Farm contractors spray small, steep or wet fields that a tractor can't enter or would damage. They need a battery-powered crop spraying drone that one pickup and a crew of two can take from field to field. The contractor runs and repairs its own machines, often at the field's edge. Worn or broken arms, propellers and pumps must therefore come off with hand tools, without scrapping the frame.

The drone lands on rough ground with a full tank. It works in dust, sun and its own spray, and is hosed down every day. Batteries are changed many times a day by one person in gloves, without tools. For transport it folds without loose parts. The field chargers serve 48 V class packs.

The maker is a small machine shop that builds 200 a year. It can spend about 15,000 euros on any one tool, and has two fitters for assembly.

| Need | Target or limit |
|---|---|
| Liquid carried | 30 kg |
| Hover with full load | 9 minutes (0.15 h), drawing about 9.6 kW at 48 V |
| Greatest lift | at least 1.5 times the take-off weight |
| One motor stopped | still lands under control |
| Mass with batteries, tank empty | 45 kg at most, for two people to lift |
| Each battery | 6 kg at most |
| Spray flow | at least 5 L/min |
| Folded, on the pickup bed | 2.4 x 1.5 m, and 1.0 m high |
| Landing with full load | 2 g without lasting bend |
| Selling price without batteries | 12,000 euros at most |

---

**What the brief asks of the structure**

I allow 37 kg ready to fill. With 30 kg of liquid, take-off is 67 kg, or 657 N. Landing at 2 g puts 657 x 2 / 4 = 329 N on each of four pads.

**1. Eight rotors on one level**

Four rotors of equal disc area would need 1,078 mm propellers, and one stopped motor would bring the machine down. Eight 762 mm propellers each lift 82 N in hover. On a 2,100 mm circle their tips pass at 2,100 x sin 22.5° - 762 = 42 mm.

I estimate 86 N per rotor at 3,050 rpm. Lift grows with speed squared, so 4,000 rpm gives about 148 N. That is the arm's load case, rounded to 150 N.

**2. Four roots that fork, not eight spokes**

Eight straight spokes would block the batteries. A spoke at 67.5° passes 79 mm from the centreline at y = 190, and a pack reaches out to 97 mm. Four roots on the diagonals leave two sides for batteries and both ends for fillers. Each root forks into two arms, 40° either side of its line.

The root is a hollow beam 338 mm long, with bolt bosses and a sole for the leg. No cutter reaches the middle of its inside, so it is investment-cast in A356 with 2 mm walls. At 800 a year the wax die pays. At the waist, 43 x 46 mm, two arms give 300 N x 0.60 m = 180 N m, or about 43 MPa.

**3. A fold without slop**

- *Alternative:* a hinge pin with a second locking pin. With 0.15 mm of play across 32 mm, the motor would swing sideways by 0.15 / 32 x 564 = 2.6 mm.
- *Choice:* a union nut. The fluted sleeve screws onto the stub, and its 30° cone draws the socket's collar against the stub's face.
- The joint carries 150 N x 0.564 m = 85 N m through face, cone and thread. The 6 mm pin only guides the fold.
- The coarse square thread, 4 mm pitch, tolerates grit. Disc springs on the pin brake an open arm with 2 N m, and a cross pin keeps the sleeve on the arm.
- For transport all arms lie fore and aft. Each end arm first swings aside to let its neighbour past.

**4. Aluminium arms, for the price**

A 40 mm carbon tube with a 2 mm wall weighs about 370 g/m, and aluminium with a 1.2 mm wall 395 g/m. Over 590 mm that saves 15 g, which doesn't justify carbon at this price. At the socket's mouth the stress is 150 N x 490 mm / 1,378 mm³ = 53 MPa, against about 276 MPa yield for 6061-T6. The frame plates are 2 mm laser-cut 6061, which needs no tooling.

**5. Motor and propeller**

| Each rotor | Needed | Available |
|---|---|---|
| Hover torque | 3.1 N m (estimate) | 3.3 N m rated |
| Torque at 4,000 rpm | 3.1 x 1.72 = 5.3 N m | 6 N m peak |

Direct drive avoids a gearbox in spray and dust. Two 6901 bearings, 36 mm apart, carry the shaft; the upper one floats on a wave spring. The speed controller is bonded into the motor mount, which sheds its heat in the rotor's wash.

The blades fold, so that they can be parked along the arms. They are moulded in PA6-GF30 and held between two 7075 plates. At 4,400 rpm each blade pulls 0.066 kg x 0.177 m x (461 rad/s)² = 2.5 kN.

**6. Tank, pumps and nozzles**

The 3 mm polyethylene tank is rotomoulded, because a blow mould or large injection mould would exceed the tool limit. It hangs from six posts under the frame, on the rotor circle's centre, so the balance holds as it empties. Its end spouts carry the fillers out to the frame's two ends. Bosses and necks are spin-welded on, and the pump screws never pierce the wall.

A spray boom under the tank would have to be folded separately. Instead each arm carries two nozzles below its rotor, and they fold with it. Sixteen 01-size tips pass about 6 L/min, so 30 L lasts 5 minutes, inside the flight. Two 5 L/min pumps feed them, one for the front arms and one for the rear.

**7. Batteries that find their own way in**

One pack would weigh over 10 kg, so there are two, of 5.3 kg each. Twelve cells in series suit 48 V class chargers that stop at 50.4 V. The packs hold 44.4 V x 40 Ah = 1.78 kWh, and hover uses 9.6 kW x 0.15 h = 1.44 kWh, or 81%.

A pack drops past pointed rails, then over two tapered pins, and only then meets its 300 A socket. A sprung latch clicks shut. Hover takes 9,600 / 44.4 = 216 A, so either socket can carry it alone.

**8. Landing gear**

Each skid is one bent 22 x 1.5 mm tube. A pad sits 187 mm inside the bend's outermost point: 329 N x 187 mm / 464 mm³ = 133 MPa at 2 g. On rough ground two pads may take it all: 657 N each gives 265 MPa, and 281 MPa if the drone weighs 41 kg empty, above the 276 MPa yield. The tube therefore needs a thicker wall, which isn't in the model yet. Cross braces between the two sides stop the legs spreading.

**Leads and hoses**

For each arm, two power leads and a signal lead run inside root, fork, hinge and tube. Waves in the tube give the length that folding takes. Hoses run outside, where a leak shows, in push-in fittings.

Each arm has its own 80 A fuse on the power board, because the packs' fuses must pass the current of all eight motors and would let a short in one arm burn its leads. Full lift draws 27 x (4,000 / 3,050)³ = 61 A, or 76% of the rating. A 3.3 mm² lead takes about 210,000 A²s to warm from 60 °C to the 200 °C that its silicone bears, and in a short the fuse melts within 20,000 A²s. A slower fault of 160 A would heat the lead that far in about 8 s, so a test must show that the fuse opens sooner.

**Stop button**

The radio disarms the motors through the flight controller, whose program can hang. Switching off both packs isolates everything, but their switches lie inside the ring of propellers. The pilot's remote, not in the model yet, therefore needs a guarded stop button. The radio passes it on by a line of its own to a gate in the flight controller's case, which cuts all eight motor signals whatever the program does. If the radio link drops, the gate lets the signals through, so that the machine can still land. Once the button has cut them, they stay cut until both packs are switched off, even if the link then drops.

**Making**

- Laser-cut sheet: plates, lids, propeller clamps and trays; the trays are also bent.
- Turned and milled 6061: hinge parts, motor base, bell and fittings.
- Sawn tube and extrusion: arms, braces, stems, motor mounts, tube clamps and battery guides.
- Small mouldings: blades, nozzle bars, hose clips, lenses and filler caps.
- Canopy: vacuum-formed ASA on one tool.
- Bought: motor cores, controllers, batteries, pumps, nozzles, electronics and fasteners.

**Assembly and service**

1. Fit power board, guides, latches, mast foot and headlamp to the lower plate.
2. Hang the finished tank, then bring in the skids and join them with the cross braces.
3. Bond the stubs into the forks and the forks into the roots, lay the roots on the plate, screw the skids' sockets to them and connect the leads; close with the upper plate.
4. Fit trays and electronics, then arms, nozzles and motors.
5. Fit propellers, canopy, mast and batteries last.

A propeller comes off whole with four screws. An arm comes off at its hinge pin, once its hose is pulled from the fork's fitting and its leads are unplugged at the flight controller and through the deck's windows, and drawn out. Pumps unscrew from the tank.

**Check against the brief**

| Target | Verdict |
|---|---|
| 30 kg of liquid | Met by tank size: about 39 L to the brim, an estimate |
| 9 minutes, 9.6 kW | To be tested; the sum uses 81% of the charge, or 88% and 10.5 kW at 41 kg empty |
| Lift 1.5 times weight | To be tested; 8 x 148 / 657 = 1.8 |
| One motor stopped | To be tested; with the opposite motor idle, six carry 110 N each, above rated torque, and yaw is out of balance. The flight controller is therefore set to take a motor out of its mix when the speed controller reports it stopped or, as after a blown fuse, reports nothing, and to keep seven running, half the lift turning each way: three at 657 / 6 = 110 N, four at up to 82 + 110 / 2.83 = 121 N. That takes 3.1 x 121 / 86 = 4.4 N m, within peak torque but a third above rated, so the test must show that the motors bear it until touchdown |
| 45 kg | Not shown; I estimate 37 kg, but adding up the pieces may give 41 kg, which is too near the limit for an estimate and costs flight time. The full sum and a weighing must settle it |
| Battery 6 kg | Met, 5.3 kg |
| 5 L/min | To be tested; 6 expected |
| Folded size | Met, about 2.06 x 1.30 x 0.87 m of 2.4 x 1.5 x 1.0 m; no part comes loose |
| 2 g landing | Missed on two pads if the 41 kg holds: skid 281 of 276 MPa, so its wall must grow; then to be tested, with the battery tray at 174 of about 190 |
| Price | Not costed; aluminium tube, laser-cut plates and the rotomoulded tank serve it. Pieces and the two fitters' hours must be priced before release |
| Tools, 15,000 euros each | Not shown; the wax die, the tank and canopy tools, the small moulds and the extrusion dies need quotes |
| Dust, sun, spray, hosing | Not shown; the frame is open between its plates at the roots, and plugs, bearings and the radio's fan have no seals specified. These must be chosen, then hosed in a test |
| Battery change in gloves | No tool needed, only the pack's switch, latch knob and handle; to be tried in gloves |

Weak spots, all still open:

- Nothing senses an unlocked arm, so the crew must check eight sleeves. Each sleeve needs a sensor that keeps the motors from starting until it is screwed home, at the cost of eight more leads. This need is missed. A quarter turn moves the sleeve only 1 mm, so the sensor's place on the fork, its switching point and its lead's way to the flight controller have to be worked out and tried.
- The receiver's mast is estimated to ring at 65 Hz, which the rotors pass at 3,900 rpm. A stiffer or damped mast must be worked out.
- Rated torque exceeds hover torque by only 6%. Hover torque must be measured, and a stronger motor chosen if it comes out higher.

The model that you see next doesn't have the sleeves' sensors. It can't be released until they are in, because they protect people.

design.py (build123d, millimetres) builds the pieces and their assembly, and ends with product, the parts list, where each made piece names the folder of its shop programs. Its other words: bodies: what moves as one, the first standing still; joins: how the copies of a body hold; joints: a tree, each at 0 in the pose drawn; stops: copies that meet at the end of a range; cables: drawn only; order: each copy with the way it comes from, and how far; show: about six seconds of the product at work; carries: the load of its use; yearly: how many are made in a year; spec: the ratings, loads, sizes and flows of such a product; drives: what moves each axis; tools: tool points with their payload; balances: it walks, flies, swims or balances. Part 1 of 4:

FILE: design.py
"""Eight-rotor crop spraying drone. The nose points to -x; four forked roots carry eight folding arms."""

import math
from functools import cache

from build123d import *


def sin(angle):
    return math.sin(math.radians(angle))


def cos(angle):
    return math.cos(math.radians(angle))


def tan(angle):
    return math.tan(math.radians(angle))


def polar(radius, angle):
    return radius * cos(angle), radius * sin(angle)


def corners(x, y):
    return [(x, y), (-x, y), (-x, -y), (x, -y)]


# ---------------------------------------------------------------- sizes

PITCH = {3: 0.5, 4: 0.7, 5: 0.8, 6: 1.0, 8: 1.25}
CLEAR = {3: 3.4, 4: 4.5, 5: 5.5, 6: 6.6}
CLINCH_HOLE = {4: 5.4, 5: 6.4}
DRILL_POINT = 118
DRAFT = 1

# Layout
ROTOR_CIRCLE = 2100
ARM_Z = 730
ROOT_ANGLES = (45, 135, 225, 315)
ARM_SPREAD = 40
ROTOR_ALONG, ROTOR_ACROSS = polar(ROTOR_CIRCLE / 2, 360 / 16)
FORK_R = ROTOR_ALONG - ROTOR_ACROSS / tan(ARM_SPREAD)
ARM_REACH = ROTOR_ACROSS / sin(ARM_SPREAD)
ROTOR_ANGLES = (-23, -20, 10, -70, 0, -74, -43, -60)

# Centre frame
PLATE_T, PLATE_GAP, PLATE_HALF, PLATE_CORNER = 2, 60, 202, 158
FLOOR_Z = ARM_Z - PLATE_GAP / 2
BELLY_Z = FLOOR_Z - PLATE_T
ROOF_Z = ARM_Z + PLATE_GAP / 2
DECK_Z = ROOF_Z + PLATE_T
BAY_HALF, BAY_Y = 98, 153
TONGUE_X, TONGUE_HALF = -240, 36  # carries headlamp and camera
LAMP_SCREWS = [(-230, -26), (-230, 26)]
POSTS = corners(172, 45)
POST_D, POST_THREAD = 10, 10
BRIDGE_W, BRIDGE_L, BRIDGE_SCREWS, HATCH_PLAY, ACCESS_D = 76, 200, corners(26, 90), 2, 12  # the power board lifts out through a hatch
WINDOW_D, WINDOWS = 64, [polar(80, a) for a in ROOT_ANGLES]  # reach the plugs through the deck
GROMMET_HOLE, GROMMET_BORE = 26, 21
GROMMET_X, GROMMET_Y, BATTERY_LEAD_D, BATTERY_LEAD_X = 125, 128, 9.5, 5.2
GROMMETS = [(0, -GROMMET_Y), (0, GROMMET_Y), (-GROMMET_X, 0), (GROMMET_X, 0)]
# Each grommet's membrane is pierced for its leads: their places and diameters
BATTERY_LEADS = ((-BATTERY_LEAD_X, 0, BATTERY_LEAD_D), (BATTERY_LEAD_X, 0, BATTERY_LEAD_D))
PUMP_LEADS = ((0, 0, 4.5), (6, -3, 2))
TAIL_LEADS = (*PUMP_LEADS, (-5, -5.5, 3), (0, -7.5, 3))
NOSE_LEADS = (*PUMP_LEADS, (-5, 6, 2.5), (0.5, 7.5, 2.5), (6, 5, 2.5))

# Arm root: rows of (distance from the centre, width, height)
ROOT_ROWS = [(120, 45, 52), (255, 45, 52), (290, 44.5, 49), (330, 43.5, 47), (370, 43, 46), (415, 43.5, 47), (458, 44, 49)]
ROOT_WALL, ROOT_EDGE, ROOT_WAIST, ROOT_MOUTH = 2, 7, 4, (39.5, 44)  # the waist's row
ROOT_END, ROOM_EDGE = ROOT_ROWS[-1][0], ROOT_EDGE - ROOT_WALL
ROOT_ROOM = [(x, width - 2 * ROOT_WALL, height - 2 * ROOT_WALL) for x, width, height in ROOT_ROWS[:ROOT_WAIST + 1]] + [(ROOT_END, *ROOT_MOUTH)]
ROOT_BOLTS, ROOT_BOSS_D = [(x, y) for x in (135, 238) for y in (-27, 27)], 12
SOLE_PLAN, SOLE_T, SOLE_R = [(192, 43), (211, 43), (226, 35), (246, 35)], 6, 6  # the leg's socket is screwed to the sole, through the plate
SOLE_X, SOLE_HALF = (SOLE_PLAN[0][0], SOLE_PLAN[-1][0]), SOLE_PLAN[0][1]
COLLAR_X, COLLAR_T, KEY_HOLE, RAMP = (196, 220), 4, 10.5, 3  # thickens the roof round the holes for the socket's inner screw; both run out at 1 in 3
FORK_SCREWS = [(x, z) for x in (437, 449) for z in (-9, 9)]

# Fork, about the point where its two arms meet
FORK_H, FORK_HALF, FORK_FACE, FORK_CROTCH_R, FORK_CHAMFER = 48, 21.5, 42, 6.5, 2
FORK_BACK = ROOT_END - FORK_R
SPIGOT_L, SPIGOT_R, GLUE_LINE = 50, ROOM_EDGE, 0.1
FORK_WAY_D, FORK_WAY_END, BRANCH_WAY_D = 32, 8, 33
STUB_SEAT_D, STUB_SEAT_L, STUB_SEAT_DEPTH, STUB_SCREW_AT = 36, 19, 19.5, 33
FORK_TEE_SCREW, FORK_TEE_THREAD = (-22, 11), 8

# Folding joint, about the plane where stub and socket meet; the arm folds toward +y
# The sleeve is a union nut: it screws on the stub, and its cone draws the socket's collar against the stub's face.
LOCK_D, LOCK_PITCH, STUB_L, SLEEVE_D, SLEEVE_L = 48.2, 4, 19, 52, 38
LOCK_GROOVE, LOCK_PLAY = 2.2, 0.2  # a coarse square thread, which grit doesn't jam
SLEEVE_START, SLEEVE_TURNS, LOCK_THREAD_END, SLEEVE_RELIEF = 1 - STUB_L, 7, -7.5, 4  # three turns free it, and it slides the rest
COAT_ROOM = 0.05  # thread, lands, cone, tongue and lugs run hard anodised, which takes this from each fit
LAND_D, SOCKET_D, SLEEVE_PLAY, COLLAR_L, CONE_ANGLE = 45.85, 42.95, 0.1 + COAT_ROOM, 11, 30
CONE_END = COLLAR_L + (LAND_D - SOCKET_D) / 2 / tan(CONE_ANGLE)
FLUTES, FLUTE_D, FLUTE_DEPTH, FLUTE_START = 12, 6, 0.8, -2
RING_GROOVE, RING_GROOVE_D, O_RING_BORE, O_RING_CORD = (15.5, 17.5), 45.4, 42.5, 1.5  # an O-ring keeps the sleeve from shaking loose
PIN_PRESS, PIN_PLAY = 0.03, 0.15  # locked, the pin carries nothing
HINGE_AT = FORK_FACE + STUB_L
PIN_D, PIN_L, PIN_Y, PIN_SPOT_D, PIN_SPOT_Z = 6, 22, 16, 8, 12.5
KNUCKLE, KNUCKLE_ROUND = 6.3, LAND_D / 2 - PIN_Y + 0.05
KNUCKLE_ROOM, TONGUE_SLOT, STEP_Y, LUG_Y = KNUCKLE_ROUND + 0.05, 10, 6, 9
DISC_D, DISC_BORE, DISC_T, DISC_H = 12.5, 6.2, 1.4, 1.5 + COAT_ROOM  # two nested disc springs, 1.7 high when free, brake the fold with 2 N m
TONGUE_ZS = (-TONGUE_SLOT / 2, TONGUE_SLOT / 2 - DISC_H)
HINGE_WAY_D, STUB_BORE, STUB_WEB = 19, 28, 12
SOCKET_L, SOCKET_SEAT, CROSS_PIN_D, CROSS_PIN_L = 74, 19, 4, 50  # the cross pin's ends stop the sleeve
CROSS_PIN_AT = SLEEVE_START + SLEEVE_L + SLEEVE_TURNS * LOCK_PITCH + CROSS_PIN_D // 2
FOLD_RANGE, END_FOLD, SIDE_FOLD = 90, 20, 80  # for transport all arms lie fore and aft

# Arm tube and motor mount; from here on x runs out along the arm, from the motor's axis
TUBE_D, TUBE_WALL, TUBE_L = 40, 1.2, 590
TUBE_START = HINGE_AT + SOCKET_SEAT - ARM_REACH
TUBE_END = TUBE_START + TUBE_L
MOUNT_BACK, MOUNT_FRONT, MOUNT_W, MOUNT_LOW, MOUNT_TOP, LID_T = -68, 44, 44, 23, 54, 2
RING_D, RING_BORE, RING_BACK, RING_NECK, SADDLE_Z = 46, 40.1, -45, 26, 14
EAR_W, EAR_Z, RING_SLIT = 10, -34, 2
BAND_GAPS, BAND_GAP, BAND_GAP_Z = (-16, 14), 3, 8
CLAMP_BOLTS, CLAMP_BOLT_Z = (-30, -1, 30), -28.5
MOUNT_PIN_X, MOUNT_PIN_L = CLAMP_BOLTS[1], 45  # a pin through the middle band and the tube sets the rotor upright
SCALLOPS, SCALLOP_D, SCALLOP_H, SCALLOP_DEPTH = (-29, 13), 32, 6, 0.8
POCKET_Z, POCKET_WALL, POCKET_NECK, POCKET_RIB, POCKET_END, POCKET_R = 25, 2, 13, 16.5, -58, 4.2
LEAD_HOLE_X, LEAD_HOLE_D, LEAD_BORE = -52, 20, 18
PHASE_X, PHASE_PITCH, PHASE_HOLE_D, POWER_LEAD_D = -33.8, 7.5, 6, 4.2  # 12 AWG
PHASES = [(PHASE_X, k * PHASE_PITCH) for k in (-1, 0, 1)]
LID_SCREWS = [(-63, -17.5), (-63, 17.5)]
BASE_SCREW_CIRCLE, BASE_THREAD, LID_THREAD = 42, 11, 8
BASE_SCREWS = corners(*polar(BASE_SCREW_CIRCLE / 2, 55))

# Motor
MOTOR_Z = MOUNT_TOP + LID_T
MOTOR_D, BELL_LOW, BELL_WEB, BELL_TOP = 85, 59.5, 103, 112
BASE_D, BASE_T, BASE_FLOOR, BASE_GROOVE = 78, 3, 60, 10
DRAINS, DRAIN_D = [(0, -24), (0, 24)], 3
STATOR_D, STATOR_BORE, STATOR_Z, STACK, SLOTS, POLES, AIR_GAP, YOKE_D = 74, 56, 70, 24, 36, 42, 0.5, 82
BEARING_D, BEARING_W, BEARING_ZS, SHAFT_D = 24, 6, (60, 96), 12  # bearing 6901
BASE_TOP, BEARING_SEAT_D = BEARING_ZS[1] + BEARING_W, BEARING_D - 0.01  # M7
FLOATING_SEAT_D, WAVE_H = BEARING_D + 0.02, 1  # G7: the upper outer ring floats on a wave spring
JOURNAL_D = SHAFT_D + 0.005  # k5
SHAFT_END, SHAFT_THREAD = 113.5, 11
PILOT_D, PILOT_H, END_WASHER_T = 16, 2, 2
HUB_SCREWS = [polar(13.5, a) for a in ROOT_ANGLES]
VENTS, VENT_INNER, VENT_OUTER, SPOKE_W, VENT_R = 6, 19, 37, 6, 3.5

# Propeller: rows of (distance from the pivot, leading edge, trailing edge, thickness, pitch angle)
PROP_D, BLADE_PIVOT, EYE_D, EYE_T, BLADE_WASHER, CLAMP_W = 762, 30, 30, 7, 1.6, 22
EYE_GROOVE, EYE_WEB = (8.5, 11.7), 3.8  # cores out the eye
BLADE_BUSH_D, BLADE_BUSH_BORE, BLADE_HOLE = 10, 6.03, 10.05  # a bronze bush spreads the blade's pull
LOWER_CLAMP_T, UPPER_CLAMP_T, CLAMP_HUB_D = 6, 5, 38
SHOULDER_D, SHOULDER_L, SHOULDER_THREAD, SHOULDER_HOLE, HUB_NOTCH = 6, 20, 9.5, 6.02, 8  # shoulder screw ISO 7379
BLADE_Z = BELL_TOP + LOWER_CLAMP_T + BLADE_WASHER + EYE_T / 2
UPPER_CLAMP_Z = BLADE_Z + EYE_T / 2 + BLADE_WASHER
BLADE_ROWS = [(2, 13.5, -13.5, 5.2, 0), (22, 14, -15, 5.2, 3), (46, 17, -22, 5, 13), (76, 22, -33, 4.5, 19), (112, 24, -38, 4.5, 18.5),
              (155, 24, -37, 4, 15.5), (200, 22, -33, 3.5, 13), (245, 19, -28, 3, 11), (285, 16, -22, 2.5, 9.5),
              (318, 12, -17, 2.2, 8.5), (340, 7, -12, 2, 8), (PROP_D / 2 - BLADE_PIVOT, 1, -8, 1.6, 8)]
BLADE_CAMBER = 0.04  # of the chord: a rotor lifts 86 N at 3,050 rpm in hover, and 1.7 times that at 4,000
BLADE_FOLD = (-107, 114)  # of a left blade, until it meets a hub screw

# Arm lamp, from the tube's end
LENS_D, LENS_H, LENS_SPIGOT, LENS_LEDGE, LAMP_BOARD_D, BOARD_T = 41, 24, 7, -3, 33, 1.6

# Nozzle fork
STEM_X, STEM_D, STEM_WALL, STEM_TOP, STEM_L, STEM_TWIST = 14.5, 18, 2, -36, 130, ARM_SPREAD - 360 / 16
FOOT_W, FOOT_TOP, FOOT_LOW, STEM_BOLT_Z = 22, -23.5, -52, -45
FOOT_SLOT, FOOT_SLOT_Z, FOOT_HEAD_HOLE, STEM_SEAT_D = EAR_W + 0.1, EAR_Z - 0.2, 7.6, STEM_D + 0.05
FOOT_SIDE = [(-38, FOOT_TOP), (38, FOOT_TOP), (38, -37), (28.5, -39), (28.5, FOOT_LOW), (2, FOOT_LOW), (2, -42), (-24, -40), (-38, -33)]
BAR_Z, NOZZLE_SPAN, BAR_W, BAR_H, BAR_WALL, BAR_DROP = -158, 300, 12, 15, 2.5, 32
BAR_HUB_D, BAR_HUB_TOP, BAR_EYE_D, NOZZLE_THREAD = 23, 10, 17, 12  # the nozzles' M12 x 1 shanks
BAR_KNEES, BAR_BUMP, BAR_BUMP_H = (13, 141), (88, 95, 107, 114), 5
HOSE_DROP, CLIP_T, CLIP_WALL, CLIP_EYE = 38, 6, 2, 9
CLIP_XS = (HINGE_AT + SOCKET_L + 5 - ARM_REACH, MOUNT_BACK - 6)
STEM_TEE_Z, STEM_BOLT_HOLE = -141, 4.1
COUPLING_AT, COUPLING_TILT, COUPLING_L = (-24, 0, -86), 15, 30

# Landing gear
LEG_D, LEG_WALL, LEG_BEND_R, LEG_SPLAY, LEG_LEAN = 22, 1.5, 100, 16.5, 25
SKID_Y, SKID_CORNER, PAD_D, PAD_WALL, PAD_L, PAD_X = 330, 496, 38, 8.5, 125, 252
LEG_L = (BELLY_Z - PAD_D / 2) / cos(LEG_SPLAY) / cos(LEG_LEAN)
LEG_TILT = math.degrees(math.acos(cos(LEG_SPLAY) * cos(LEG_LEAN)))
LEG_SOCKET_D, LEG_SOCKET_HEAD, LEG_SOCKET_NECK, LEG_SOCKET_L, LEG_SEAT, LEG_BOLT_AT = 40, 22, 28, 64, 24, 46
LEG_SCREWS, LEG_THREAD = [(13, 0), (-3, -11), (-3, 11)], 9
BRACE_D, BRACE_WALL, SIDE_BRACE_AT = 18, 1, 437
TUBE_CLAMP_WALL, TUBE_CLAMP_L, TUBE_CLAMP_BOLT, TUBE_CLAMP_EAR, TUBE_CLAMP_SLIT, TUBE_CLAMP_W, TUBE_CLAMP_PLAY = 3, 24, 22, 7, 6, 13, 0.1
BRACE_END_D, BRACE_TONGUE_D, BRACE_TONGUE_T, BRACE_SHOULDER, BRACE_SEAT, BRACE_END_L, BRACE_EYE_D = 22, 16, 4.8, 13, 17, 43, 4.1

# Tank: rows of (height, half length, half width, corner cut) of the body before its edges are rounded outward
TANK_WALL, TANK_EDGE, SPOUT_EDGE, SPOUT_BLEND, STEP_EDGE, CORNER_SLOPE = 3, 14, 26, 8, 6, 2.5
TANK_ROWS = [(190, 48, 54, 13), (376, 156, 194, 28), (559, 154, 165, 26)]
TANK_TOP = TANK_ROWS[2][0] + TANK_EDGE
TANK_LOW = TANK_ROWS[0][0] - TANK_EDGE
SPOUT_SIDE = [(40, 206), (294, 572), (294, 582), (214, 582 + 80 * tan(12)), (165, 530), (40, 290)]
SPOUT_FRONT = [(4, 200), (43, 420), (43, 620)]
NECK_D, NECK_PITCH, NECK_H, NECK_BORE, NECK_RELIEF = 70, 3, 26, 54, 5  # of both fillers and the outlet
NECK_FLANGE_D, NECK_FLANGE, NECK_HOLE, NECK_FUNNEL = 78, 3, 60, 3.5  # spin-welded into the tank
FILLER_X, FILLER_TILT = 254, 12
FILLER_CAP_D, FILLER_CAP_H, FILLER_CAP_WALL, FILLER_RIBS, FILLER_RIB_R, VENT_D = 102, 25, 3, 16, 2, 5
OUTLET_Z = TANK_LOW - NECK_H
OUTLET_CAP_D, OUTLET_CAP_Z, OUTLET_CAP_H, STRAINER_D, STRAINER_SEAT = 80, 139, 30, 52, 1
GASKET_SEAT_D, GASKET_D, GASKET_BORE, GASKET_T, GASKET_SQUEEZED = NECK_D + 0.4, NECK_D + 0.7, 48, 2, 1.7
ELBOWS = [(0, -15), (0, 15)]
BEADS, BEAD_L, BEAD_R, BEAD_DEPTH = (-70, 70), 170, 30, 4  # stiffen the roof
RECESS_HALF, RECESS_Y, RECESS_Z = 102, 120, 484
HANGERS, HANGER_D, HANGER_FOOT_D, HANGER_STUD, HANGER_THREAD = corners(130, 68) + [(0, -92), (0, 92)], 12, 18, 10, 14
BOSS_D, HANGER_BOSS_H, HANGER_FLANGE_D, HANGER_FLANGE, PUMP_BOSS_H = 18, 14, 42, 3, 10
INSERT_HOLE, INSERT_L = {5: 6, 6: 7}, {5: 8, 6: 12}
PROBE_HOLE = 20
PUMP_SLOPE = math.degrees(math.atan2(TANK_ROWS[1][2] - TANK_ROWS[0][2], TANK_ROWS[1][0] - TANK_ROWS[0][0]))
PUMP_SCREWS = [(x, y) for x in (-31, 31) for y in (-14, -80)]
PUMP_FOOT_T, PUMP_AXIS, PUMP_PORT, PUMP_PORT_X = 4, 21, -116, 46
MAIN_TEE, MAIN_TEE_ANGLE, MAIN_TEE_DROP = (-186, -86), 60, 18

# Canopy: rings of (height, nose, tail, half width, fullness, depth of the valley)
CANOPY_RINGS = [(700, -259, 251, 213.5, 3.8, 0), (730, -256, 248, 211.3, 3.8, 0), (762, -251, 243, 208, 3.8, 0), (786, -242, 232, 201, 3.5, 0),
                (806, -226, 213, 183, 3.1, 1), (826, -198, 183, 153, 2.7, 4), (845, -160, 144, 122, 2.4, 9), (861, -112, 98, 95, 2.2, 13),
                (871, -62, 53, 66, 2, 15), (874, -28, 24, 33, 2, 15)]
CANOPY_CROWN, VALLEY_W, CANOPY_T, CANOPY_EDGE = 860, 45, 2, 5
CANOPY_RIM_Z, CANOPY_BAY_HALF, CANOPY_BAY_Y = DECK_Z + 1, 102, 151
NOTCH_LOW, NOTCH_TOP, NOTCH_R, NOTCH_Y = 215, 209, 8.5, 144
CANOPY_SEAT_Z, CANOPY_SEAT_D = 819, 18
HEADLAMP_Z, HEADLAMP_W, HEADLAMP_H, HEADLAMP_X, HEADLAMP_LEDS = 740, 88, 42, -246, (-27, 27)

# Battery bay, on the +y side
BATTERY_W, BATTERY_T, BATTERY_H, BATTERY_Y, BATTERY_Z = 194, 73, 310, 156, 492
GUIDE_T, GUIDE_FACE_Y, RAIL_Y, RAIL_W, RAIL_H = 3, 201, 180, 6, 4.5
RAIL_TIP, RAIL_POINT, FUNNEL, FUNNEL_H, PACK_TAPER, PACK_TAPER_H = 1, 8, 6, 20, 4, 10  # pointed rails find the pack's flared grooves
GUIDE_PORTS, PORT_D, GUIDE_THREAD = [(111, 193), (133, 193)], 10, 12
TRAY_W, TRAY_T, TRAY_R, TRAY_Y, TRAY_FLANGE_Y, TRAY_FOOT_Y = 180, 1.5, 2, 154, 133, 226
TRAY_SCREWS = [(-50, 141), (50, 141)]
TRAY_WINDOWS, TRAY_LEAD_WINDOW, WINDOW_R = [(-45, 555, 60, 50), (45, 555, 60, 50)], (0, 506, 44, 16), 6  # middle, width and height
BLADE_SOCKET_Y, BLADE_SOCKET_SCREWS, BLADE_SOCKET_HALF, BLADE_SOCKET_T, BLADE_SOCKET_H, SOCKET_PLAY = 170, (-24, 24), 30, 24, 28, 0.5
POLES_X, CONTACT_Z, CONTACT_TOP, BLADE_TIP = {"+48V": 11, "GND": -11}, 14, 22, 10  # plus lies at each bay's own +x
# Two tapered pins line the pack up before it meets the socket
TRAY_PINS, TRAY_PIN_D, TRAY_PIN_TIP, TRAY_PIN_L, TRAY_PIN_STRAIGHT, TRAY_PIN_PLAY, TRAY_PIN_THREAD = [(-50, 172), (50, 172)], 10, 3, 60, 40, 0.4, 10
LATCH_Y, LATCH_W, LATCH_T, LATCH_Z, LATCH_BITE, LATCH_TRAVEL, LATCH_FLANGE, LATCH_PLAY = 207, 10, 8, 686, 4, 6, 4, 1

# Mast for the satellite receiver, and the radio's antenna
MAST, MAST_D, MAST_WALL, MAST_Z, MAST_L, ANTENNA = (134, -209), 7, 1, 692, 150, (144, -209)  # the mast rings at 65 Hz, between rotor speed and blade rate
MAST_FOOT_X, MAST_FOOT_Y, MAST_FOOT_T, MAST_FOOT_TOP, MAST_SCREW_Z = (103, 151), (-219, -203, -186), 10, 716, 706
MAST_FOOT_R, MAST_SEAT_D, RECEIVER_D = 4, MAST_D + 0.1, 54
DOG_D, DOG_L, DOG_HOLE = 2.5, 2, 2.6  # the thumb screw's dog point enters the mast, and sets the compass's heading

# Power board and deck
POWER_BOARD_HALF, POWER_BOARD_CORNER, STANDOFF_H, POWER_BOARD_T = 78, 38, 8, 2.4
POWER_BOARD_Z = FLOOR_Z + STANDOFF_H
POWER_BOARD_HOLES = [(70, 30), (-70, -30), (-30, 70), (30, -70)]
OUTLET_R, OUTLET_OFFSET, OUTLET_PINS, OUTLET_PIN_D = 64, 11, [(2, -3.6), (2, 3.6)], 2.7  # minus, then plus, as the XT60 is marked
FUSE_AT, FUSE_L, FUSE_W, FUSE_H = -12, 12, 7, 5  # each arm's fuse lies inward of its outlet
TERMINAL_Y, TERMINAL_W, TERMINAL_H, TERMINAL_PITCH, TERMINAL_ROWS, TERMINAL_PIN_D = 44, 16, 12, 2.54, 6, 1.5
TERMINAL_PINS = [((i - (TERMINAL_ROWS - 1) / 2) * TERMINAL_PITCH, (j - (TERMINAL_ROWS - 1) / 2) * TERMINAL_PITCH) for i in range(TERMINAL_ROWS) for j in range(TERMINAL_ROWS)]
LUG_T, LUG_D, LUG_BARREL = 2.5, 10, (12, 27)
AUX_OUTLETS, AUX_PINS, AUX_PIN_D = [(62, 0), (-62, 10), (-62, -10)], [(0, 2.5), (0, -2.5)], 1.9  # minus, then plus, as the XT30 is marked
# The deck's units: middle, size, and each keyed socket's side, as an angle, and its place along that side
UNITS = {
    "Flight controller": ((0, 0, DECK_Z + PLATE_T), (72, 52, 20), {
        "arm 1": (0, 5), "arm 2": (0, 15), "arm 3": (180, -15), "arm 4": (180, -5), "arm 5": (180, 5), "arm 6": (180, 15), "arm 7": (0, -15), "arm 8": (0, -5),
        "pump 1": (90, -24), "radio": (90, -12), "supply": (90, 0), "hub": (90, 12), "pump 2": (90, 24), "receiver": (270, 24)}),
    "Radio": ((122, 0, DECK_Z), (76, 56, 20), {"controller": (90, 18), "supply": (90, -10), "video": (270, -18), "antenna": (270, 10)}),
    "Bus hub": ((-118, 0, DECK_Z), (62, 58, 16), {"controller": (90, -18), "supply": (90, 6), "meter 2": (270, 18), "probe": (270, 6), "meter 1": (270, -6), "headlamp": (270, -18)}),
    "Power module": ((0, 122, DECK_Z), (54, 38, 16), {"battery": (180, 6), "hub": (180, -6), "controller": (270, 0), "radio": (0, 0)})}
PLUG_W, PLUG_H, PLUG_NOSE, PLUG_L = 8, 5, 3, 5


# ---------------------------------------------------------------- features that many pieces share

CUT = Mode.SUBTRACT
UP, DOWN, X, Y = Vector(0, 0, 1), Vector(0, 0, -1), Vector(1, 0, 0), Vector(0, 1, 0)
ON_FLOOR = (Align.CENTER, Align.CENTER, Align.MIN)


def outline(points, plane=Plane.XY, radius=0):
    """A sketch through points. A third number rounds that corner; radius rounds the others."""
    with BuildSketch(plane) as sketch:
        with BuildLine():
            Polyline([p[:2] for p in points], close=True)
        make_face()
        rounds = {p[:2]: p[2] if len(p) > 2 else radius for p in points}
        for r in sorted(set(rounds.values()) - {0}):
            fillet([v for v in sketch.vertices() if any(rounds[p] == r and math.dist(p, (v.X, v.Y)) < 1e-5 for p in rounds)], r)
    return sketch.sketch


def turned(profile, axis=Axis.Z, mode=Mode.ADD):
    """Revolves a profile of (radius, place along the axis)."""
    plane = Plane(origin=(0, 0, 0), x_dir=X if axis.direction == UP else UP, z_dir=-Y if axis.direction == UP else Y)
    revolve(outline(profile, plane), axis, mode=mode)


def rod(d, start, way, length, mode=Mode.ADD):
    add(Solid.make_cylinder(d / 2, length, Plane(Vector(start), z_dir=way)), mode=mode)


def bore(d, start, way, depth):
    rod(d, start, way, depth, CUT)


def block(xs, ys, zs, radius=0, mode=Mode.ADD):
    """A box between these limits, its upright edges rounded."""
    plan = [(xs[0], ys[0]), (xs[1], ys[0]), (xs[1], ys[1]), (xs[0], ys[1])]
    extrude(outline(plan, Plane.XY.offset(zs[0]), radius), zs[1] - zs[0], dir=UP, mode=mode)


def hole_of(profile, start, way):
    """A hole with this profile of (radius, depth)."""
    add(facing(start, way) * Solid.revolve(outline([(0, profile[0][1]), *profile], Plane.XZ).face(), 360, Axis.Z), mode=CUT)


def core_depth(size, thread):
    """How deep the tap drill's full diameter goes under a blind thread."""
    return thread + 3 * PITCH[size]


def tapped(size, start, way, thread):
    """A blind metric thread, with the tap drill's run and point under it."""
    core, depth = size - PITCH[size], core_depth(size, thread)
    hole_of([(size / 2, 0), (size / 2, thread), (core / 2, thread), (core / 2, depth), (0, depth + core / 2 / tan(DRILL_POINT / 2))], start, way)


def hexagon(across, z, height, mode=Mode.ADD):
    extrude(outline([polar(across / 2 / cos(30), 60 * k) for k in range(6)], Plane.XY.offset(z)), height, dir=UP, mode=mode)


def point(place, *xyz):
    return (place * Pos(*xyz)).position


def heading(place, *xyz):
    return (point(place, *xyz) - place.position).normalized()


def facing(start, way):
    """The place of a screw or nut whose own +z points that way."""
    return Location(Plane(Vector(start), z_dir=way))


# ---------------------------------------------------------------- places

HALVES = [Rot(0, 0, 0), Rot(0, 0, 180)]
ROOTS = [Pos(0, 0, ARM_Z) * Rot(0, 0, a) for a in ROOT_ANGLES]
FORKS = [root * Pos(FORK_R, 0, 0) for root in ROOTS]
HANDS = [-1, 1] * 4
ARM_ANGLES = [a + hand * ARM_SPREAD for a in ROOT_ANGLES for hand in (-1, 1)]
ARMS = [fork * Rot(0, 0, hand * ARM_SPREAD) for fork in FORKS for hand in (-1, 1)]
FOLD_WAYS = [-1, -1, 1, 1] * 2
HINGES = [arm * Pos(HINGE_AT, 0, 0) * Rot(180 if way < 0 else 0, 0, 0) for arm, way in zip(ARMS, FOLD_WAYS)]
PINS = [hinge * Pos(0, PIN_Y, 0) for hinge in HINGES]
PODS = [arm * Pos(ARM_REACH, 0, 0) for arm in ARMS]
ROTORS = [pod * Rot(0, 0, a - arm) for pod, a, arm in zip(PODS, ROTOR_ANGLES, ARM_ANGLES)]
PIVOTS = [rotor * half * Pos(BLADE_PIVOT, 0, 0) for rotor in ROTORS for half in HALVES]
LAMPS = [pod * Pos(TUBE_END, 0, 0) * Rot(0, 90, 0) for pod in PODS]
STEMS = [pod * Pos(STEM_X, 0, 0) * Rot(0, 0, -hand * STEM_TWIST) for pod, hand in zip(PODS, HANDS)]
NOZZLES = [stem * half * Pos(0, NOZZLE_SPAN / 2, BAR_Z - BAR_DROP - BAR_H) for stem in STEMS for half in HALVES]

# A skid lies in its own plane, y up the legs; a leg's z runs up it from the skid's corner, and its x faces the side brace.
SKIDS = [half * Pos(0, -SKID_Y, PAD_D / 2) * Rot(90 - LEG_SPLAY, 0, 0) for half in HALVES]
SKID_LEGS = [Location(Plane((end * SKID_CORNER, 0, 0), x_dir=(-end * cos(LEG_LEAN), -sin(LEG_LEAN), 0), z_dir=(-end * sin(LEG_LEAN), cos(LEG_LEAN), 0))) for end in (-1, 1)]
LEGS = [skid * leg for skid in SKIDS for leg in SKID_LEGS]


def on_leg(leg, along, toward):
    """A place on a leg, its x turned as nearly as it can toward a direction."""
    axis = heading(leg, 0, 0, 1)
    return Location(Plane(point(leg, 0, 0, along), x_dir=toward - axis * toward.dot(axis), z_dir=axis))


LEG_SOCKETS = [on_leg(leg, LEG_L, DOWN) * Rot(0, 0, 180) for leg in LEGS]
SOCKET_FACE = Rot(0, LEG_TILT, 0)
SIDE_CLAMPS = [leg * Pos(0, 0, SIDE_BRACE_AT) for leg in LEGS]
_, BRACE_Y, BRACE_Z = point(SIDE_CLAMPS[2], TUBE_CLAMP_BOLT, 0, 0)
SPOUT_SLOPE = math.degrees(math.atan2(SPOUT_SIDE[1][0] - SPOUT_SIDE[0][0], SPOUT_SIDE[1][1] - SPOUT_SIDE[0][1]))
CROSS_X = SPOUT_SIDE[0][0] + (BRACE_Z - SPOUT_SIDE[0][1]) * tan(SPOUT_SLOPE) + (SPOUT_EDGE + BRACE_D / 2 + 0.1) / cos(SPOUT_SLOPE)  # the spouts lie on the cross braces
CROSS_CLAMPS = [Location(Plane((end * CROSS_X, side * BRACE_Y, BRACE_Z), x_dir=-side * Y, z_dir=side * X)) for end in (-1, 1) for side in (-1, 1)]
TUBE_CLAMPS = SIDE_CLAMPS + CROSS_CLAMPS
BRACE_PINS = [point(clamp, TUBE_CLAMP_BOLT, 0, 0) for clamp in TUBE_CLAMPS]
BRACE_ENDS = [Location(Plane(pin, x_dir=heading(clamp, 0, 1, 0), z_dir=BRACE_PINS[k ^ 1] - pin)) for k, (clamp, pin) in enumerate(zip(TUBE_CLAMPS, BRACE_PINS))]
SIDE_BRACE_L, CROSS_BRACE_L = (math.floor((BRACE_PINS[k + 1] - BRACE_PINS[k]).length - 2 * BRACE_SEAT) for k in (0, 4))

FILLERS = [half * Pos(FILLER_X, 0, SPOUT_SIDE[2][1] + (SPOUT_SIDE[2][0] - FILLER_X) * tan(FILLER_TILT)) * Rot(0, FILLER_TILT, 0) * Pos(0, 0, SPOUT_EDGE) for half in HALVES]
NECKS = FILLERS + [Pos(0, 0, TANK_LOW) * Rot(180, 0, 0)]
PUMP_FACES = [half * Pos(0, -TANK_ROWS[1][2], TANK_ROWS[1][0]) * Rot(90 + PUMP_SLOPE, 0, 0) * Pos(0, 0, TANK_EDGE) for half in HALVES]
PUMPS = [face * Pos(0, 0, PUMP_BOSS_H) for face in PUMP_FACES]
MAIN_TEES = [half * Pos(*MAIN_TEE, BELLY_Z) * Rot(0, 0, MAIN_TEE_ANGLE - 90) for half in HALVES]
GUIDES = [half * Pos(0, 0, ARM_Z) * Rot(0, flip, 0) for half in HALVES for flip in (0, 180)]
GUIDE_SCREWS = [tuple(point(guide, *port, 0))[:2] for guide in GUIDES for port in GUIDE_PORTS]
TERMINALS = [(net, half * Pos(x, TERMINAL_Y, POWER_BOARD_Z + POWER_BOARD_T)) for half in HALVES for net, x in POLES_X.items()]
COUPLINGS = [stem * Pos(COUPLING_AT) * Rot(0, -COUPLING_TILT, 0) for stem in STEMS]
ARM_OUTLETS = [Rot(0, 0, a) * Pos(OUTLET_R, hand * OUTLET_OFFSET, POWER_BOARD_Z + POWER_BOARD_T) for a in ROOT_ANGLES for hand in (-1, 1)]
AUX_PLACES = [Pos(x, y, POWER_BOARD_Z + POWER_BOARD_T) * HALVES[x < 0] for x, y in AUX_OUTLETS]
ROOT_BOLT_PLACES = [tuple(point(root, x, y, 0))[:2] for root in ROOTS for x, y in ROOT_BOLTS]
LEG_SCREW_PLACES = [tuple(point(socket * SOCKET_FACE, a, b, 0))[:2] for socket in LEG_SOCKETS for a, b in LEG_SCREWS]
SOLE_SCREWS = [(x, side * y) for x, y, _ in (point(ROOTS[0].inverse(), x, y, 0) for x, y in LEG_SCREW_PLACES if x > 0 and y > 0) for side in (-1, 1)]  # for a left leg and a right
KEY_HOLES = [(x, y) for x, y in SOLE_SCREWS if abs(y) < ROOT_ROWS[0][1] / 2]
MAIN_TEE_SCREWS = [tuple(tee.position)[:2] for tee in MAIN_TEES]


def unit_socket(unit, name):
    """A socket in a unit's own frame; its x points out of the case."""
    _, (length, width, height), sockets = UNITS[unit]
    side, place = sockets[name]
    return Rot(0, 0, side) * Pos((width if side % 180 else length) / 2, place, height / 2)


SIGNAL_PLUGS = {(unit, name): Pos(middle) * unit_socket(unit, name) for unit, (middle, _, sockets) in UNITS.items() for name in sockets}


# ---------------------------------------------------------------- canopy and tank

def canopy_spot(ring, angle):
    z, nose, tail, half, full, valley = ring
    along, across = (math.copysign(abs(v) ** (2 / full), v) for v in (cos(angle), sin(angle)))
    y = half * across
    return Vector(along * (tail if along > 0 else -nose), y, z - valley * math.exp(-((y / VALLEY_W) ** 2)))


@cache
def canopy_dome(inset):
    """The solid dome, this far inside the canopy's outside; it starts a little under the rim."""
    (rim, nose, tail, half, full, _), wires = CANOPY_RINGS[0], []
    rings = [(rim - down, nose - down * tan(5), tail + down * tan(5), half + down * tan(4), full, 0) for down in (60, 30)] + CANOPY_RINGS
    for k, ring in enumerate(rings):
        spots = []
        for step in range(40):
            slant = 9 * step
            angle = math.degrees(math.atan2(*(math.copysign(abs(v) ** (ring[4] / 2), v) for v in (sin(slant), cos(slant)))))
            spot = canopy_spot(ring, angle)
            above = canopy_spot(rings[k + 1], angle) if k + 1 < len(rings) else Vector(0, 0, CANOPY_CROWN)
            outward = (canopy_spot(ring, angle + 1) - canopy_spot(ring, angle - 1)).cross(above - canopy_spot(rings[max(k - 1, 0)], angle)).normalized()
            spot -= outward * inset
            spots.append(Vector(spot.X, spot.Y, ring[0] - 4 - inset) if k == 0 else spot)
        wires.append(Wire([Edge.make_spline(spots, periodic=True, parameters=list(range(41)))]))
    return Solid.make_loft([*wires, Vertex(0, 0, CANOPY_CROWN - inset)]).split(Plane.XY.offset(rim - 4 - inset))


@cache
def canopy_form(inset):
    """The dome with the hollows for the batteries and the seats for the screws."""
    with BuildPart() as form:
        add(canopy_dome(inset))
        for side in (-1, 1):
            half, back = CANOPY_BAY_HALF + inset, CANOPY_BAY_Y - inset
            plans = [outline([(x, side * y) for x, y in ((-half - lean, back - lean), (half + lean, back - lean), (half + lean, 300), (-half - lean, 300))], Plane.XY.offset(z), 6 + inset + lean)
                     for z, lean in ((680, -4.5), (900, 7))]
            loft(plans, ruled=True, mode=CUT)
        seat = CANOPY_SEAT_D / 2 + inset * tan(35)
        with Locations([(x, y, CANOPY_SEAT_Z - inset) for x, y in POSTS]):
            Cone(seat, seat + 50 * tan(20), 50, align=ON_FLOOR, mode=CUT)
        middles = {edge: edge @ 0.5 for edge in form.faces().sort_by(SortBy.AREA)[-1].edges()}
        fillet([edge for edge, p in middles.items() if p.Z > CANOPY_RINGS[0][0] and abs(p.Y) > 1], CANOPY_EDGE - inset)
    return form.part


def canopy_notch(side):
    """Over the roots and the battery of this side the rim is cut back to the deck."""
    low, top = CANOPY_RINGS[0][0] - 20, CANOPY_RIM_Z
    return outline([(-NOTCH_LOW, low), (NOTCH_LOW, low), (NOTCH_TOP, top, NOTCH_R), (-NOTCH_TOP, top, NOTCH_R)], Plane.XZ.offset(-side * NOTCH_Y))


@cache
def make_canopy():
    with BuildPart() as canopy:
        add(canopy_form(0))
        add(canopy_form(CANOPY_T), mode=CUT)
        block((-300, 300), (-300, 300), (600, CANOPY_RINGS[0][0]), mode=CUT)
        for side in (-1, 1):
            extrude(canopy_notch(side), 100, dir=Y * side, mode=CUT)
        with BuildSketch(Plane.YZ.offset(-230)):
            with Locations((0, HEADLAMP_Z)):
                SlotOverall(HEADLAMP_W, HEADLAMP_H)
        extrude(amount=-40, mode=CUT)
        with Locations([(x, y, CANOPY_SEAT_Z) for x, y in POSTS]):
            Cylinder(CLEAR[5] / 2, 8, mode=CUT)
    return canopy.part


def swell(core, radius):
    """A faceted core grown outward by this much, with rounded edges."""
    with BuildPart() as body:
        add(core)
        offset(amount=radius, kind=Kind.INTERSECTION)
        fillet(body.edges(), radius)
    return body.part


def tank_funnel(inset):
    with BuildPart() as funnel:
        ConvexPolyhedron([(sx * x, sy * y, z) for z, length, width, cut in TANK_ROWS for x, y in ((length, width - cut * CORNER_SLOPE), (length - cut, width)) for sx, sy in corners(1, 1)], align=Align.NONE)
        offset(amount=TANK_EDGE - inset)
    return funnel.part


@cache
def tank_body(inset):
    """A faceted funnel with a spout blended into each end."""
    with BuildPart() as spout:
        extrude(outline(SPOUT_SIDE, Plane.XZ), 80, both=True)
        extrude(outline(SPOUT_FRONT + [(-y, z) for y, z in SPOUT_FRONT[::-1]], Plane.YZ), 400, both=True, mode=Mode.INTERSECT)
    with BuildPart() as room:
        block((60, 360), (-88, 88), (205, 705))
    with BuildPart() as end:
        add([tank_funnel(-SPOUT_BLEND), swell(spout.part, SPOUT_EDGE + SPOUT_BLEND)])
        offset(amount=-SPOUT_BLEND - inset)
        add(room.part, mode=Mode.INTERSECT)
    with BuildPart() as body:
        add(tank_funnel(inset))
        add([half * room.part for half in HALVES], mode=CUT)
        add([half * end.part for half in HALVES])
    return body.part


@cache
def tank_form(inset):
    """The closed tank, this far inside its outside, with a step for each battery and two beads in its roof."""
    with BuildPart() as step:
        flare = 150 * tan(2)
        ConvexPolyhedron([(sx * (RECESS_HALF - 8 + lean), RECESS_Y + 8 + out, z) for sx in (-1, 1) for out, lean in ((0, 0), (150, flare)) for z in (RECESS_Z + 8 - lean, 640)], align=Align.NONE)
    with BuildPart() as bead:
        with BuildSketch(Plane.XZ):
            SlotCenterToCenter(BEAD_L, 2 * (BEAD_R + inset), rotation=90)
            split(bisect_by=Plane.YZ)
        revolve(axis=Axis.Z)
    body, step = tank_body(inset), swell(step.part, 8 + inset)
    with BuildPart() as form:
        add(body)
        add([half * step for half in HALVES], mode=CUT)
        fillet([e for e in form.edges() if all(shape.shell().distance_to(e @ 0.5) < 0.001 for shape in (HALVES[(e @ 0.5).Y < 0] * step, body))], STEP_EDGE - inset)
        for x in BEADS:
            add(Pos(x, 0, TANK_TOP + BEAD_R - BEAD_DEPTH) * Rot(90, 0, 0) * bead.part, mode=CUT)
    return form.part


@cache
def make_tank():
    with BuildPart() as tank:
        add(tank_form(0))
        add(tank_form(TANK_WALL), mode=CUT)
        with Locations(NECKS):
            Cylinder(NECK_HOLE / 2, 10, mode=CUT)
        bore(PROBE_HOLE, (0, 0, TANK_TOP), DOWN, 6)
    return tank.part


HANGER_BOSS_OUTSIDE = [(HANGER_FLANGE_D / 2, 0), (HANGER_FLANGE_D / 2, HANGER_FLANGE), (BOSS_D / 2, HANGER_BOSS_H - 5), (BOSS_D / 2, HANGER_BOSS_H)]


@cache
def make_hanger_boss():
    """Its wide foot keeps the roof's stress under what polyethylene bears for years."""
    with BuildPart() as boss:
        turned([*HANGER_BOSS_OUTSIDE, (INSERT_HOLE[6] / 2, HANGER_BOSS_H), (INSERT_HOLE[6] / 2, 0)])
    return boss.part


@cache
def make_pump_boss():
    return plain_tube(BOSS_D, (BOSS_D - INSERT_HOLE[5]) / 2, PUMP_BOSS_H)


# ---------------------------------------------------------------- propeller blades

def blade_row(x):
    """The blade's sizes anywhere along it, on smooth curves through its rows."""
    k = max(k for k, row in enumerate(BLADE_ROWS[:-1]) if k == 0 or row[0] <= x)
    before, a, b, after = BLADE_ROWS[max(k - 1, 0)], *BLADE_ROWS[k:k + 2], BLADE_ROWS[min(k + 2, len(BLADE_ROWS) - 1)]
    span = b[0] - a[0]
    t = (x - a[0]) / span
    return [p + (q - p) * t * t * (3 - 2 * t) + span * t * (1 - t) * ((1 - t) * (q - o) / (b[0] - before[0]) - t * (r - p) / (after[0] - a[0])) for o, p, q, r in zip(before, a, b, after)]


def blade_stations(count):
    first, last = BLADE_ROWS[0][0], BLADE_ROWS[-1][0]
    return [blade_row(first + (last - first) * k / count) for k in range(count + 1)]


def blade_fade(x):
    """The round shank turns into an aerofoil."""
    return 1 - math.exp(-((x / 40) ** 2))


def blade_section(x, lead, trail, thick, pitch):
    """A cambered section with a full nose and a thin tail, sheared to its pitch."""
    spots, fade = [], blade_fade(x)
    for step in range(17):
        along, high = polar(1, step * 22.5)
        y = (lead + trail) / 2 + (lead - trail) / 2 * along
        spots.append(Vector(x, y, y * tan(pitch) + thick / 2 * high * (1 + 0.3 * fade * along) + BLADE_CAMBER * fade * (lead - trail) * high ** 2))
    nose, tail = (UP * thick * math.pi / 16 * (way + 0.3 * fade) for way in (1, -1))
    return Wire([Edge.make_spline(part, ways, parameters=list(range(9)), scale=False) for part, ways in ((spots[:9], [nose, tail]), (spots[8:], [tail, nose]))])


@cache
def make_left_blade():
    """Turns anticlockwise, seen from above; paired by weight, and balanced on its hub."""
    with BuildPart() as blade:
        add(Solid.make_loft([blade_section(*row) for row in blade_stations(30)]))
        rim = EYE_D / 2 - EYE_T / 2 * tan(2)
        turned([(0, -EYE_T / 2), (rim, -EYE_T / 2), (EYE_D / 2, 0), (rim, EYE_T / 2), (0, EYE_T / 2)])
        bore(BLADE_HOLE, (0, 0, -EYE_T), UP, 2 * EYE_T)
        inner, outer = EYE_GROOVE
        for side in (-1, 1):
            turned([(inner - 0.1, side * EYE_T), (outer + 0.1, side * EYE_T), (outer, side * EYE_WEB / 2), (inner, side * EYE_WEB / 2)], mode=CUT)
    return blade.part


@cache
def make_right_blade():
    with BuildPart() as blade:
        add(mirror(make_left_blade(), Plane.XZ, mode=Mode.PRIVATE))
    return blade.part


# ---------------------------------------------------------------- centre frame

def plate_outline(tongue):
    side = [(PLATE_HALF, PLATE_CORNER, 6), (PLATE_CORNER, PLATE_HALF, 6), (BAY_HALF, PLATE_HALF, 1), (BAY_HALF, BAY_Y, 2)]
    half = side + [(-x, y, r) for x, y, r in side[::-1]]
    nose = [(-PLATE_HALF, TONGUE_HALF + 20, 10), (TONGUE_X, TONGUE_HALF, 6)] if tongue else []
    return outline(half + nose + [(x, -y, r) for x, y, r in (half + nose)[::-1]])


def holes(d, places):
    with Locations(list(places)):
        Cylinder(d / 2, 24, mode=CUT)


@cache
def make_lower_plate():
    with BuildPart() as plate:
        extrude(plate_outline(True), PLATE_T, dir=UP)
        holes(CLINCH_HOLE[5], ROOT_BOLT_PLACES)
        holes(CLEAR[6], HANGERS)
        holes(CLEAR[5], LEG_SCREW_PLACES + POSTS)
        holes(CLEAR[4], GUIDE_SCREWS + LAMP_SCREWS + MAIN_TEE_SCREWS)
        holes(CLEAR[3], POWER_BOARD_HOLES)
        holes(GROMMET_HOLE, GROMMETS)
    return plate.part


@cache
def make_upper_plate():
    with BuildPart() as plate:
        extrude(plate_outline(False), PLATE_T, dir=UP)
        holes(CLEAR[5], ROOT_BOLT_PLACES + POSTS)
        holes(CLEAR[4], GUIDE_SCREWS + [(x, side * y) for x, y in TRAY_SCREWS for side in (-1, 1)])
        extrude(outline(power_board_outline(HATCH_PLAY), radius=2), PLATE_T, dir=UP, mode=CUT)
        holes(WINDOW_D, WINDOWS)
        holes(CLINCH_HOLE[4], BRIDGE_SCREWS)
        holes(ACCESS_D, HANGERS + LEG_SCREW_PLACES + MAIN_TEE_SCREWS)
    return plate.part


@cache
def make_bridge():
    """Spans the hatch, and carries the flight controller."""
    with BuildPart() as bridge:
        block((-BRIDGE_W / 2, BRIDGE_W / 2), (-BRIDGE_L / 2, BRIDGE_L / 2), (0, PLATE_T), 6)
        holes(CLEAR[4], BRIDGE_SCREWS)
        holes(ACCESS_D, [(x, y) for x, y in HANGERS if x == 0])
    return bridge.part


@cache
def make_spacer_post():
    with BuildPart() as post:
        Cylinder(POST_D / 2, PLATE_GAP, align=ON_FLOOR)
        chamfer(post.edges().filter_by(GeomType.CIRCLE), 0.4)
        tapped(5, (0, 0, 0), UP, POST_THREAD)
        tapped(5, (0, 0, PLATE_GAP), DOWN, POST_THREAD)
    return post.part


def stud_profile(size, length):
    """The threaded end of a post, from its tip to its shoulder at z = 0, with a relief."""
    r, relief = size / 2, 2 * PITCH[size]
    root = r - 0.7 * PITCH[size]
    return [(r - 0.6, -length), (r, -length + 0.6), (r, -relief), (root, -relief), (root, 0)]


CANOPY_POST_L, CANOPY_POST_STUD = CANOPY_SEAT_Z - CANOPY_T - DECK_Z, 10


@cache
def make_canopy_post():
    r = POST_D / 2
    with BuildPart() as post:
        turned([(0, -CANOPY_POST_STUD), *stud_profile(5, CANOPY_POST_STUD), (r, 0), (r, CANOPY_POST_L - 0.4), (r - 0.4, CANOPY_POST_L), (0, CANOPY_POST_L)])
        tapped(5, (0, 0, CANOPY_POST_L), DOWN, POST_THREAD)
    return post.part


HANGER_L = BELLY_Z - TANK_TOP - HANGER_BOSS_H
HANGER_BODY = [(HANGER_FOOT_D / 2, 0), (HANGER_FOOT_D / 2, 4), (HANGER_D / 2, 14), (HANGER_D / 2, HANGER_L - 0.4), (HANGER_D / 2 - 0.4, HANGER_L)]


@cache
def make_tank_hanger():
    with BuildPart() as hanger:
        turned([(0, -HANGER_STUD), *stud_profile(6, HANGER_STUD), *HANGER_BODY, (0, HANGER_L)])
        tapped(6, (0, 0, HANGER_L), DOWN, HANGER_THREAD)
    return hanger.part


def root_loft(rows, edge):
    with BuildPart() as body:
        loft([outline(corners(width / 2, height / 2), Plane.YZ.offset(x), edge) for x, width, height in rows], ruled=True)
    return body.part


SOLE_TOP, COLLAR_TOP = SOLE_T - PLATE_GAP / 2, ROOT_ROOM[0][2] / 2 + COLLAR_T

@cache
def root_form(stock=0):
    """The outside of the root, with this much to mill off the sole and the bosses."""
    half, inside, h = ROOT_ROWS[0][1] / 2, ROOT_ROOM[0][2] / 2, PLATE_GAP / 2 + stock
    with BuildPart() as root:
        add(root_loft(ROOT_ROWS, ROOT_EDGE))
        extrude(outline(SOLE_PLAN + [(x, -y) for x, y in SOLE_PLAN[::-1]], Plane.XY.offset(-h), SOLE_R), SOLE_T + stock, dir=UP)
        block(SOLE_X, (-half, half), (SOLE_TOP, 0))
        block(COLLAR_X, (-half, half), (0, COLLAR_TOP))
        for (x0, x1), face, wall in ((SOLE_X, -PLATE_GAP / 2, -inside), (COLLAR_X, COLLAR_TOP, inside)):
            run = RAMP * abs(face - wall)
            extrude(outline([(x0 - run, wall), (x0, face), (x1, face), (x1 + run, wall)], Plane.XZ), half - ROOT_EDGE - 0.5, both=True)
        for x, y in ROOT_BOLTS:
            rod(ROOT_BOSS_D, (x, y, -h), UP, 2 * h)
            block((x - ROOT_BOSS_D / 2, x + ROOT_BOSS_D / 2), sorted((y / 2, y)), (-inside - ROOT_WALL, inside + ROOT_WALL))
    return root.part


def root_side(x):
    """How far out the root's flank lies near its outer end."""
    (x0, w0, _), (x1, w1, _) = ROOT_ROWS[-2:]
    return (w0 + (w1 - w0) * (x - x0) / (x1 - x0)) / 2


@cache
def make_arm_root():
    with BuildPart() as root:
        add(root_form())
        add(root_loft(ROOT_ROOM, ROOM_EDGE), mode=CUT)
        for x, y in ROOT_BOLTS:
            bore(CLEAR[5], (x, y, -PLATE_GAP / 2), UP, PLATE_GAP)
        for x, y in SOLE_SCREWS:
            bore(CLEAR[5], (x, y, SOLE_TOP), DOWN, SOLE_T)
        for x, y in KEY_HOLES:
            bore(KEY_HOLE, (x, y, SOLE_TOP), UP, PLATE_GAP)
        for x, z in FORK_SCREWS:
            bore(CLEAR[4], (x, -PLATE_GAP, z), Y, 2 * PLATE_GAP)
    return root.part


def fork_plan():
    along, across = Vector(*polar(1, ARM_SPREAD)), Vector(*polar(1, ARM_SPREAD + 90))
    armpit = along * (FORK_HALF * (1 - cos(ARM_SPREAD)) / sin(ARM_SPREAD)) + across * FORK_HALF
    outer, inner = (along * FORK_FACE + across * side * FORK_HALF for side in (1, -1))
    half = [(FORK_BACK, FORK_HALF, 0), (armpit.X, armpit.Y, 20), (outer.X, outer.Y, 0), (inner.X, inner.Y, 0)]
    return half + [(FORK_HALF / sin(ARM_SPREAD), 0, FORK_CROTCH_R)] + [(x, -y, r) for x, y, r in half[::-1]]


def spigot_halves(depth):
    """The spigot's half width and half height this far from its shoulder: it tapers as the root's mouth does."""
    (x0, *small), (x1, *large) = ROOT_ROOM[-2:]
    return [(b + (a - b) * depth / (x1 - x0)) / 2 - GLUE_LINE for a, b in zip(small, large)]


@cache
def make_fork():
    with BuildPart() as fork:
        extrude(outline(fork_plan()), FORK_H / 2, both=True)
        flanks = [e for face in (fork.faces().sort_by(Axis.Z)[0], fork.faces().sort_by(Axis.Z)[-1]) for e in face.edges() if abs(e.length - 2 * FORK_HALF) > 0.01]
        chamfer(flanks, FORK_CHAMFER)
        loft([outline(corners(*spigot_halves(depth)), Plane.YZ.offset(FORK_BACK - depth), SPIGOT_R) for depth in (0, SPIGOT_L)], ruled=True)
        bore(FORK_WAY_D, (FORK_WAY_END, 0, 0), -X, FORK_WAY_END - FORK_BACK + SPIGOT_L)
        for hand in (-1, 1):
            way = Vector(*polar(1, hand * ARM_SPREAD))
            bore(BRANCH_WAY_D, (0, 0, 0), way, FORK_FACE)
            bore(STUB_SEAT_D, way * FORK_FACE, -way, STUB_SEAT_DEPTH)
            bore(CLEAR[4], way * STUB_SCREW_AT - UP * FORK_H, UP, 2 * FORK_H)
        for x, z in FORK_SCREWS:
            bore(4, (x - FORK_R, -FORK_HALF, z), Y, 2 * FORK_HALF)
        tapped(4, (*FORK_TEE_SCREW, -FORK_H / 2), UP, FORK_TEE_THREAD)
    return fork.part


# ---------------------------------------------------------------- folding joint and arm

def round_knuckle(tip):
    """Rounds the outer corner of a tongue or lug about the pin."""
    with BuildSketch() as corner:
        with Locations((tip * 5, PIN_Y + 5)):
            Rectangle(10, 10)
        with Locations((0, PIN_Y)):
            Circle(KNUCKLE_ROUND, mode=CUT)
    extrude(corner.sketch, LOCK_D, both=True, mode=CUT)


def lock_groove(inner, outer, start):
    """Cuts the square thread's groove between two radii; at +z its inner flank lies at start from the stub's shoulder, and whole leads from there."""
    path = Wire([Edge.make_helix(LOCK_PITCH, LOCK_PITCH, inner)])
    section = outline([(inner, 0), (outer, 0), (outer, LOCK_GROOVE), (inner, LOCK_GROOVE)], Plane.XZ).face()
    turn = Solid.sweep(section, path, is_frenet=True)
    for x in range(-STUB_L - LOCK_PITCH, math.ceil(LOCK_THREAD_END), LOCK_PITCH):
        add(Location(Plane((x + start, 0, 0), x_dir=UP, z_dir=X)) * turn, mode=CUT)


STUB_PHASE, SLEEVE_PHASE = 0, LOCK_GROOVE - 0.02  # locked, the sleeve's thread bears outward on the stub's
STUB_BACK = -STUB_L - STUB_SEAT_L
STUB_SPIGOT = [(STUB_SEAT_D / 2 - 0.62, STUB_BACK), (STUB_SEAT_D / 2 - 0.02, STUB_BACK + 0.6), (STUB_SEAT_D / 2 - 0.02, -STUB_L), (LOCK_D / 2 - 0.5, -STUB_L), (LOCK_D / 2, 0.5 - STUB_L)]
STUB_LAND = [(LOCK_D / 2, LOCK_THREAD_END - 0.5), (LOCK_D / 2 - 0.5, LOCK_THREAD_END), (LAND_D / 2, LOCK_THREAD_END), (LAND_D / 2, KNUCKLE)]
STUB_INSIDE = [(HINGE_WAY_D / 2, KNUCKLE), (HINGE_WAY_D / 2, -STUB_WEB), (STUB_BORE / 2, -STUB_WEB - 4), (STUB_BORE / 2, STUB_BACK + 1), (STUB_BORE / 2 + 1, STUB_BACK)]


@cache
def make_hinge_stub():
    r = LOCK_D
    with BuildPart() as stub:
        turned(STUB_SPIGOT + STUB_LAND + STUB_INSIDE, Axis.X)
        lock_groove(LAND_D / 2 + 0.01, LOCK_D / 2 + 1, STUB_PHASE)
        block((0, r), (-r, STEP_Y), (-r, r), mode=CUT)
        for zs in ((TONGUE_ZS[1], r), (-r, TONGUE_ZS[0])):
            block((-KNUCKLE_ROOM, r), (STEP_Y, r), zs, mode=CUT)
        round_knuckle(1)
        bore(PIN_D + PIN_PLAY, (0, PIN_Y, -r), UP, 2 * r)
        bore(4, (STUB_SCREW_AT - HINGE_AT, 0, -r), UP, 2 * r)
    return stub.part


SOCKET_OUTSIDE = [(LAND_D / 2, -KNUCKLE), (LAND_D / 2, COLLAR_L), (SOCKET_D / 2, CONE_END), (SOCKET_D / 2, SOCKET_L - 1.5), (SOCKET_D / 2 - 0.5, SOCKET_L)]
SOCKET_INSIDE = [(RING_BORE / 2 + 0.4, SOCKET_L), (RING_BORE / 2, SOCKET_L - 0.4), (RING_BORE / 2, SOCKET_SEAT), (17, SOCKET_SEAT), (17, 12), (HINGE_WAY_D / 2 + 2, 12), (HINGE_WAY_D / 2, 10), (HINGE_WAY_D / 2, -KNUCKLE)]


@cache
def make_hinge_socket():
    r = LOCK_D
    with BuildPart() as socket:
        turned(SOCKET_OUTSIDE + SOCKET_INSIDE, Axis.X)
        block((-r, 0), (-r, LUG_Y), (-r, r), mode=CUT)
        block((-r, KNUCKLE_ROOM), (0, r), (-TONGUE_SLOT / 2, TONGUE_SLOT / 2), mode=CUT)
        round_knuckle(-1)
        bore(PIN_SPOT_D, (0, PIN_Y, PIN_SPOT_Z), UP, r)
        bore(PIN_D - PIN_PRESS, (0, PIN_Y, -r), UP, 2 * r)
        bore(CROSS_PIN_D - PIN_PRESS, (CROSS_PIN_AT, 0, -r), UP, 2 * r)
    return socket.part


SLEEVE_END, SLEEVE_BORE, SLEEVE_NECK = SLEEVE_START + SLEEVE_L, LAND_D + SLEEVE_PLAY, SOCKET_D + SLEEVE_PLAY
SLEEVE_SEAT = SLEEVE_PLAY / 2 / tan(CONE_ANGLE)
SLEEVE_LAND = LOCK_THREAD_END + SLEEVE_RELIEF
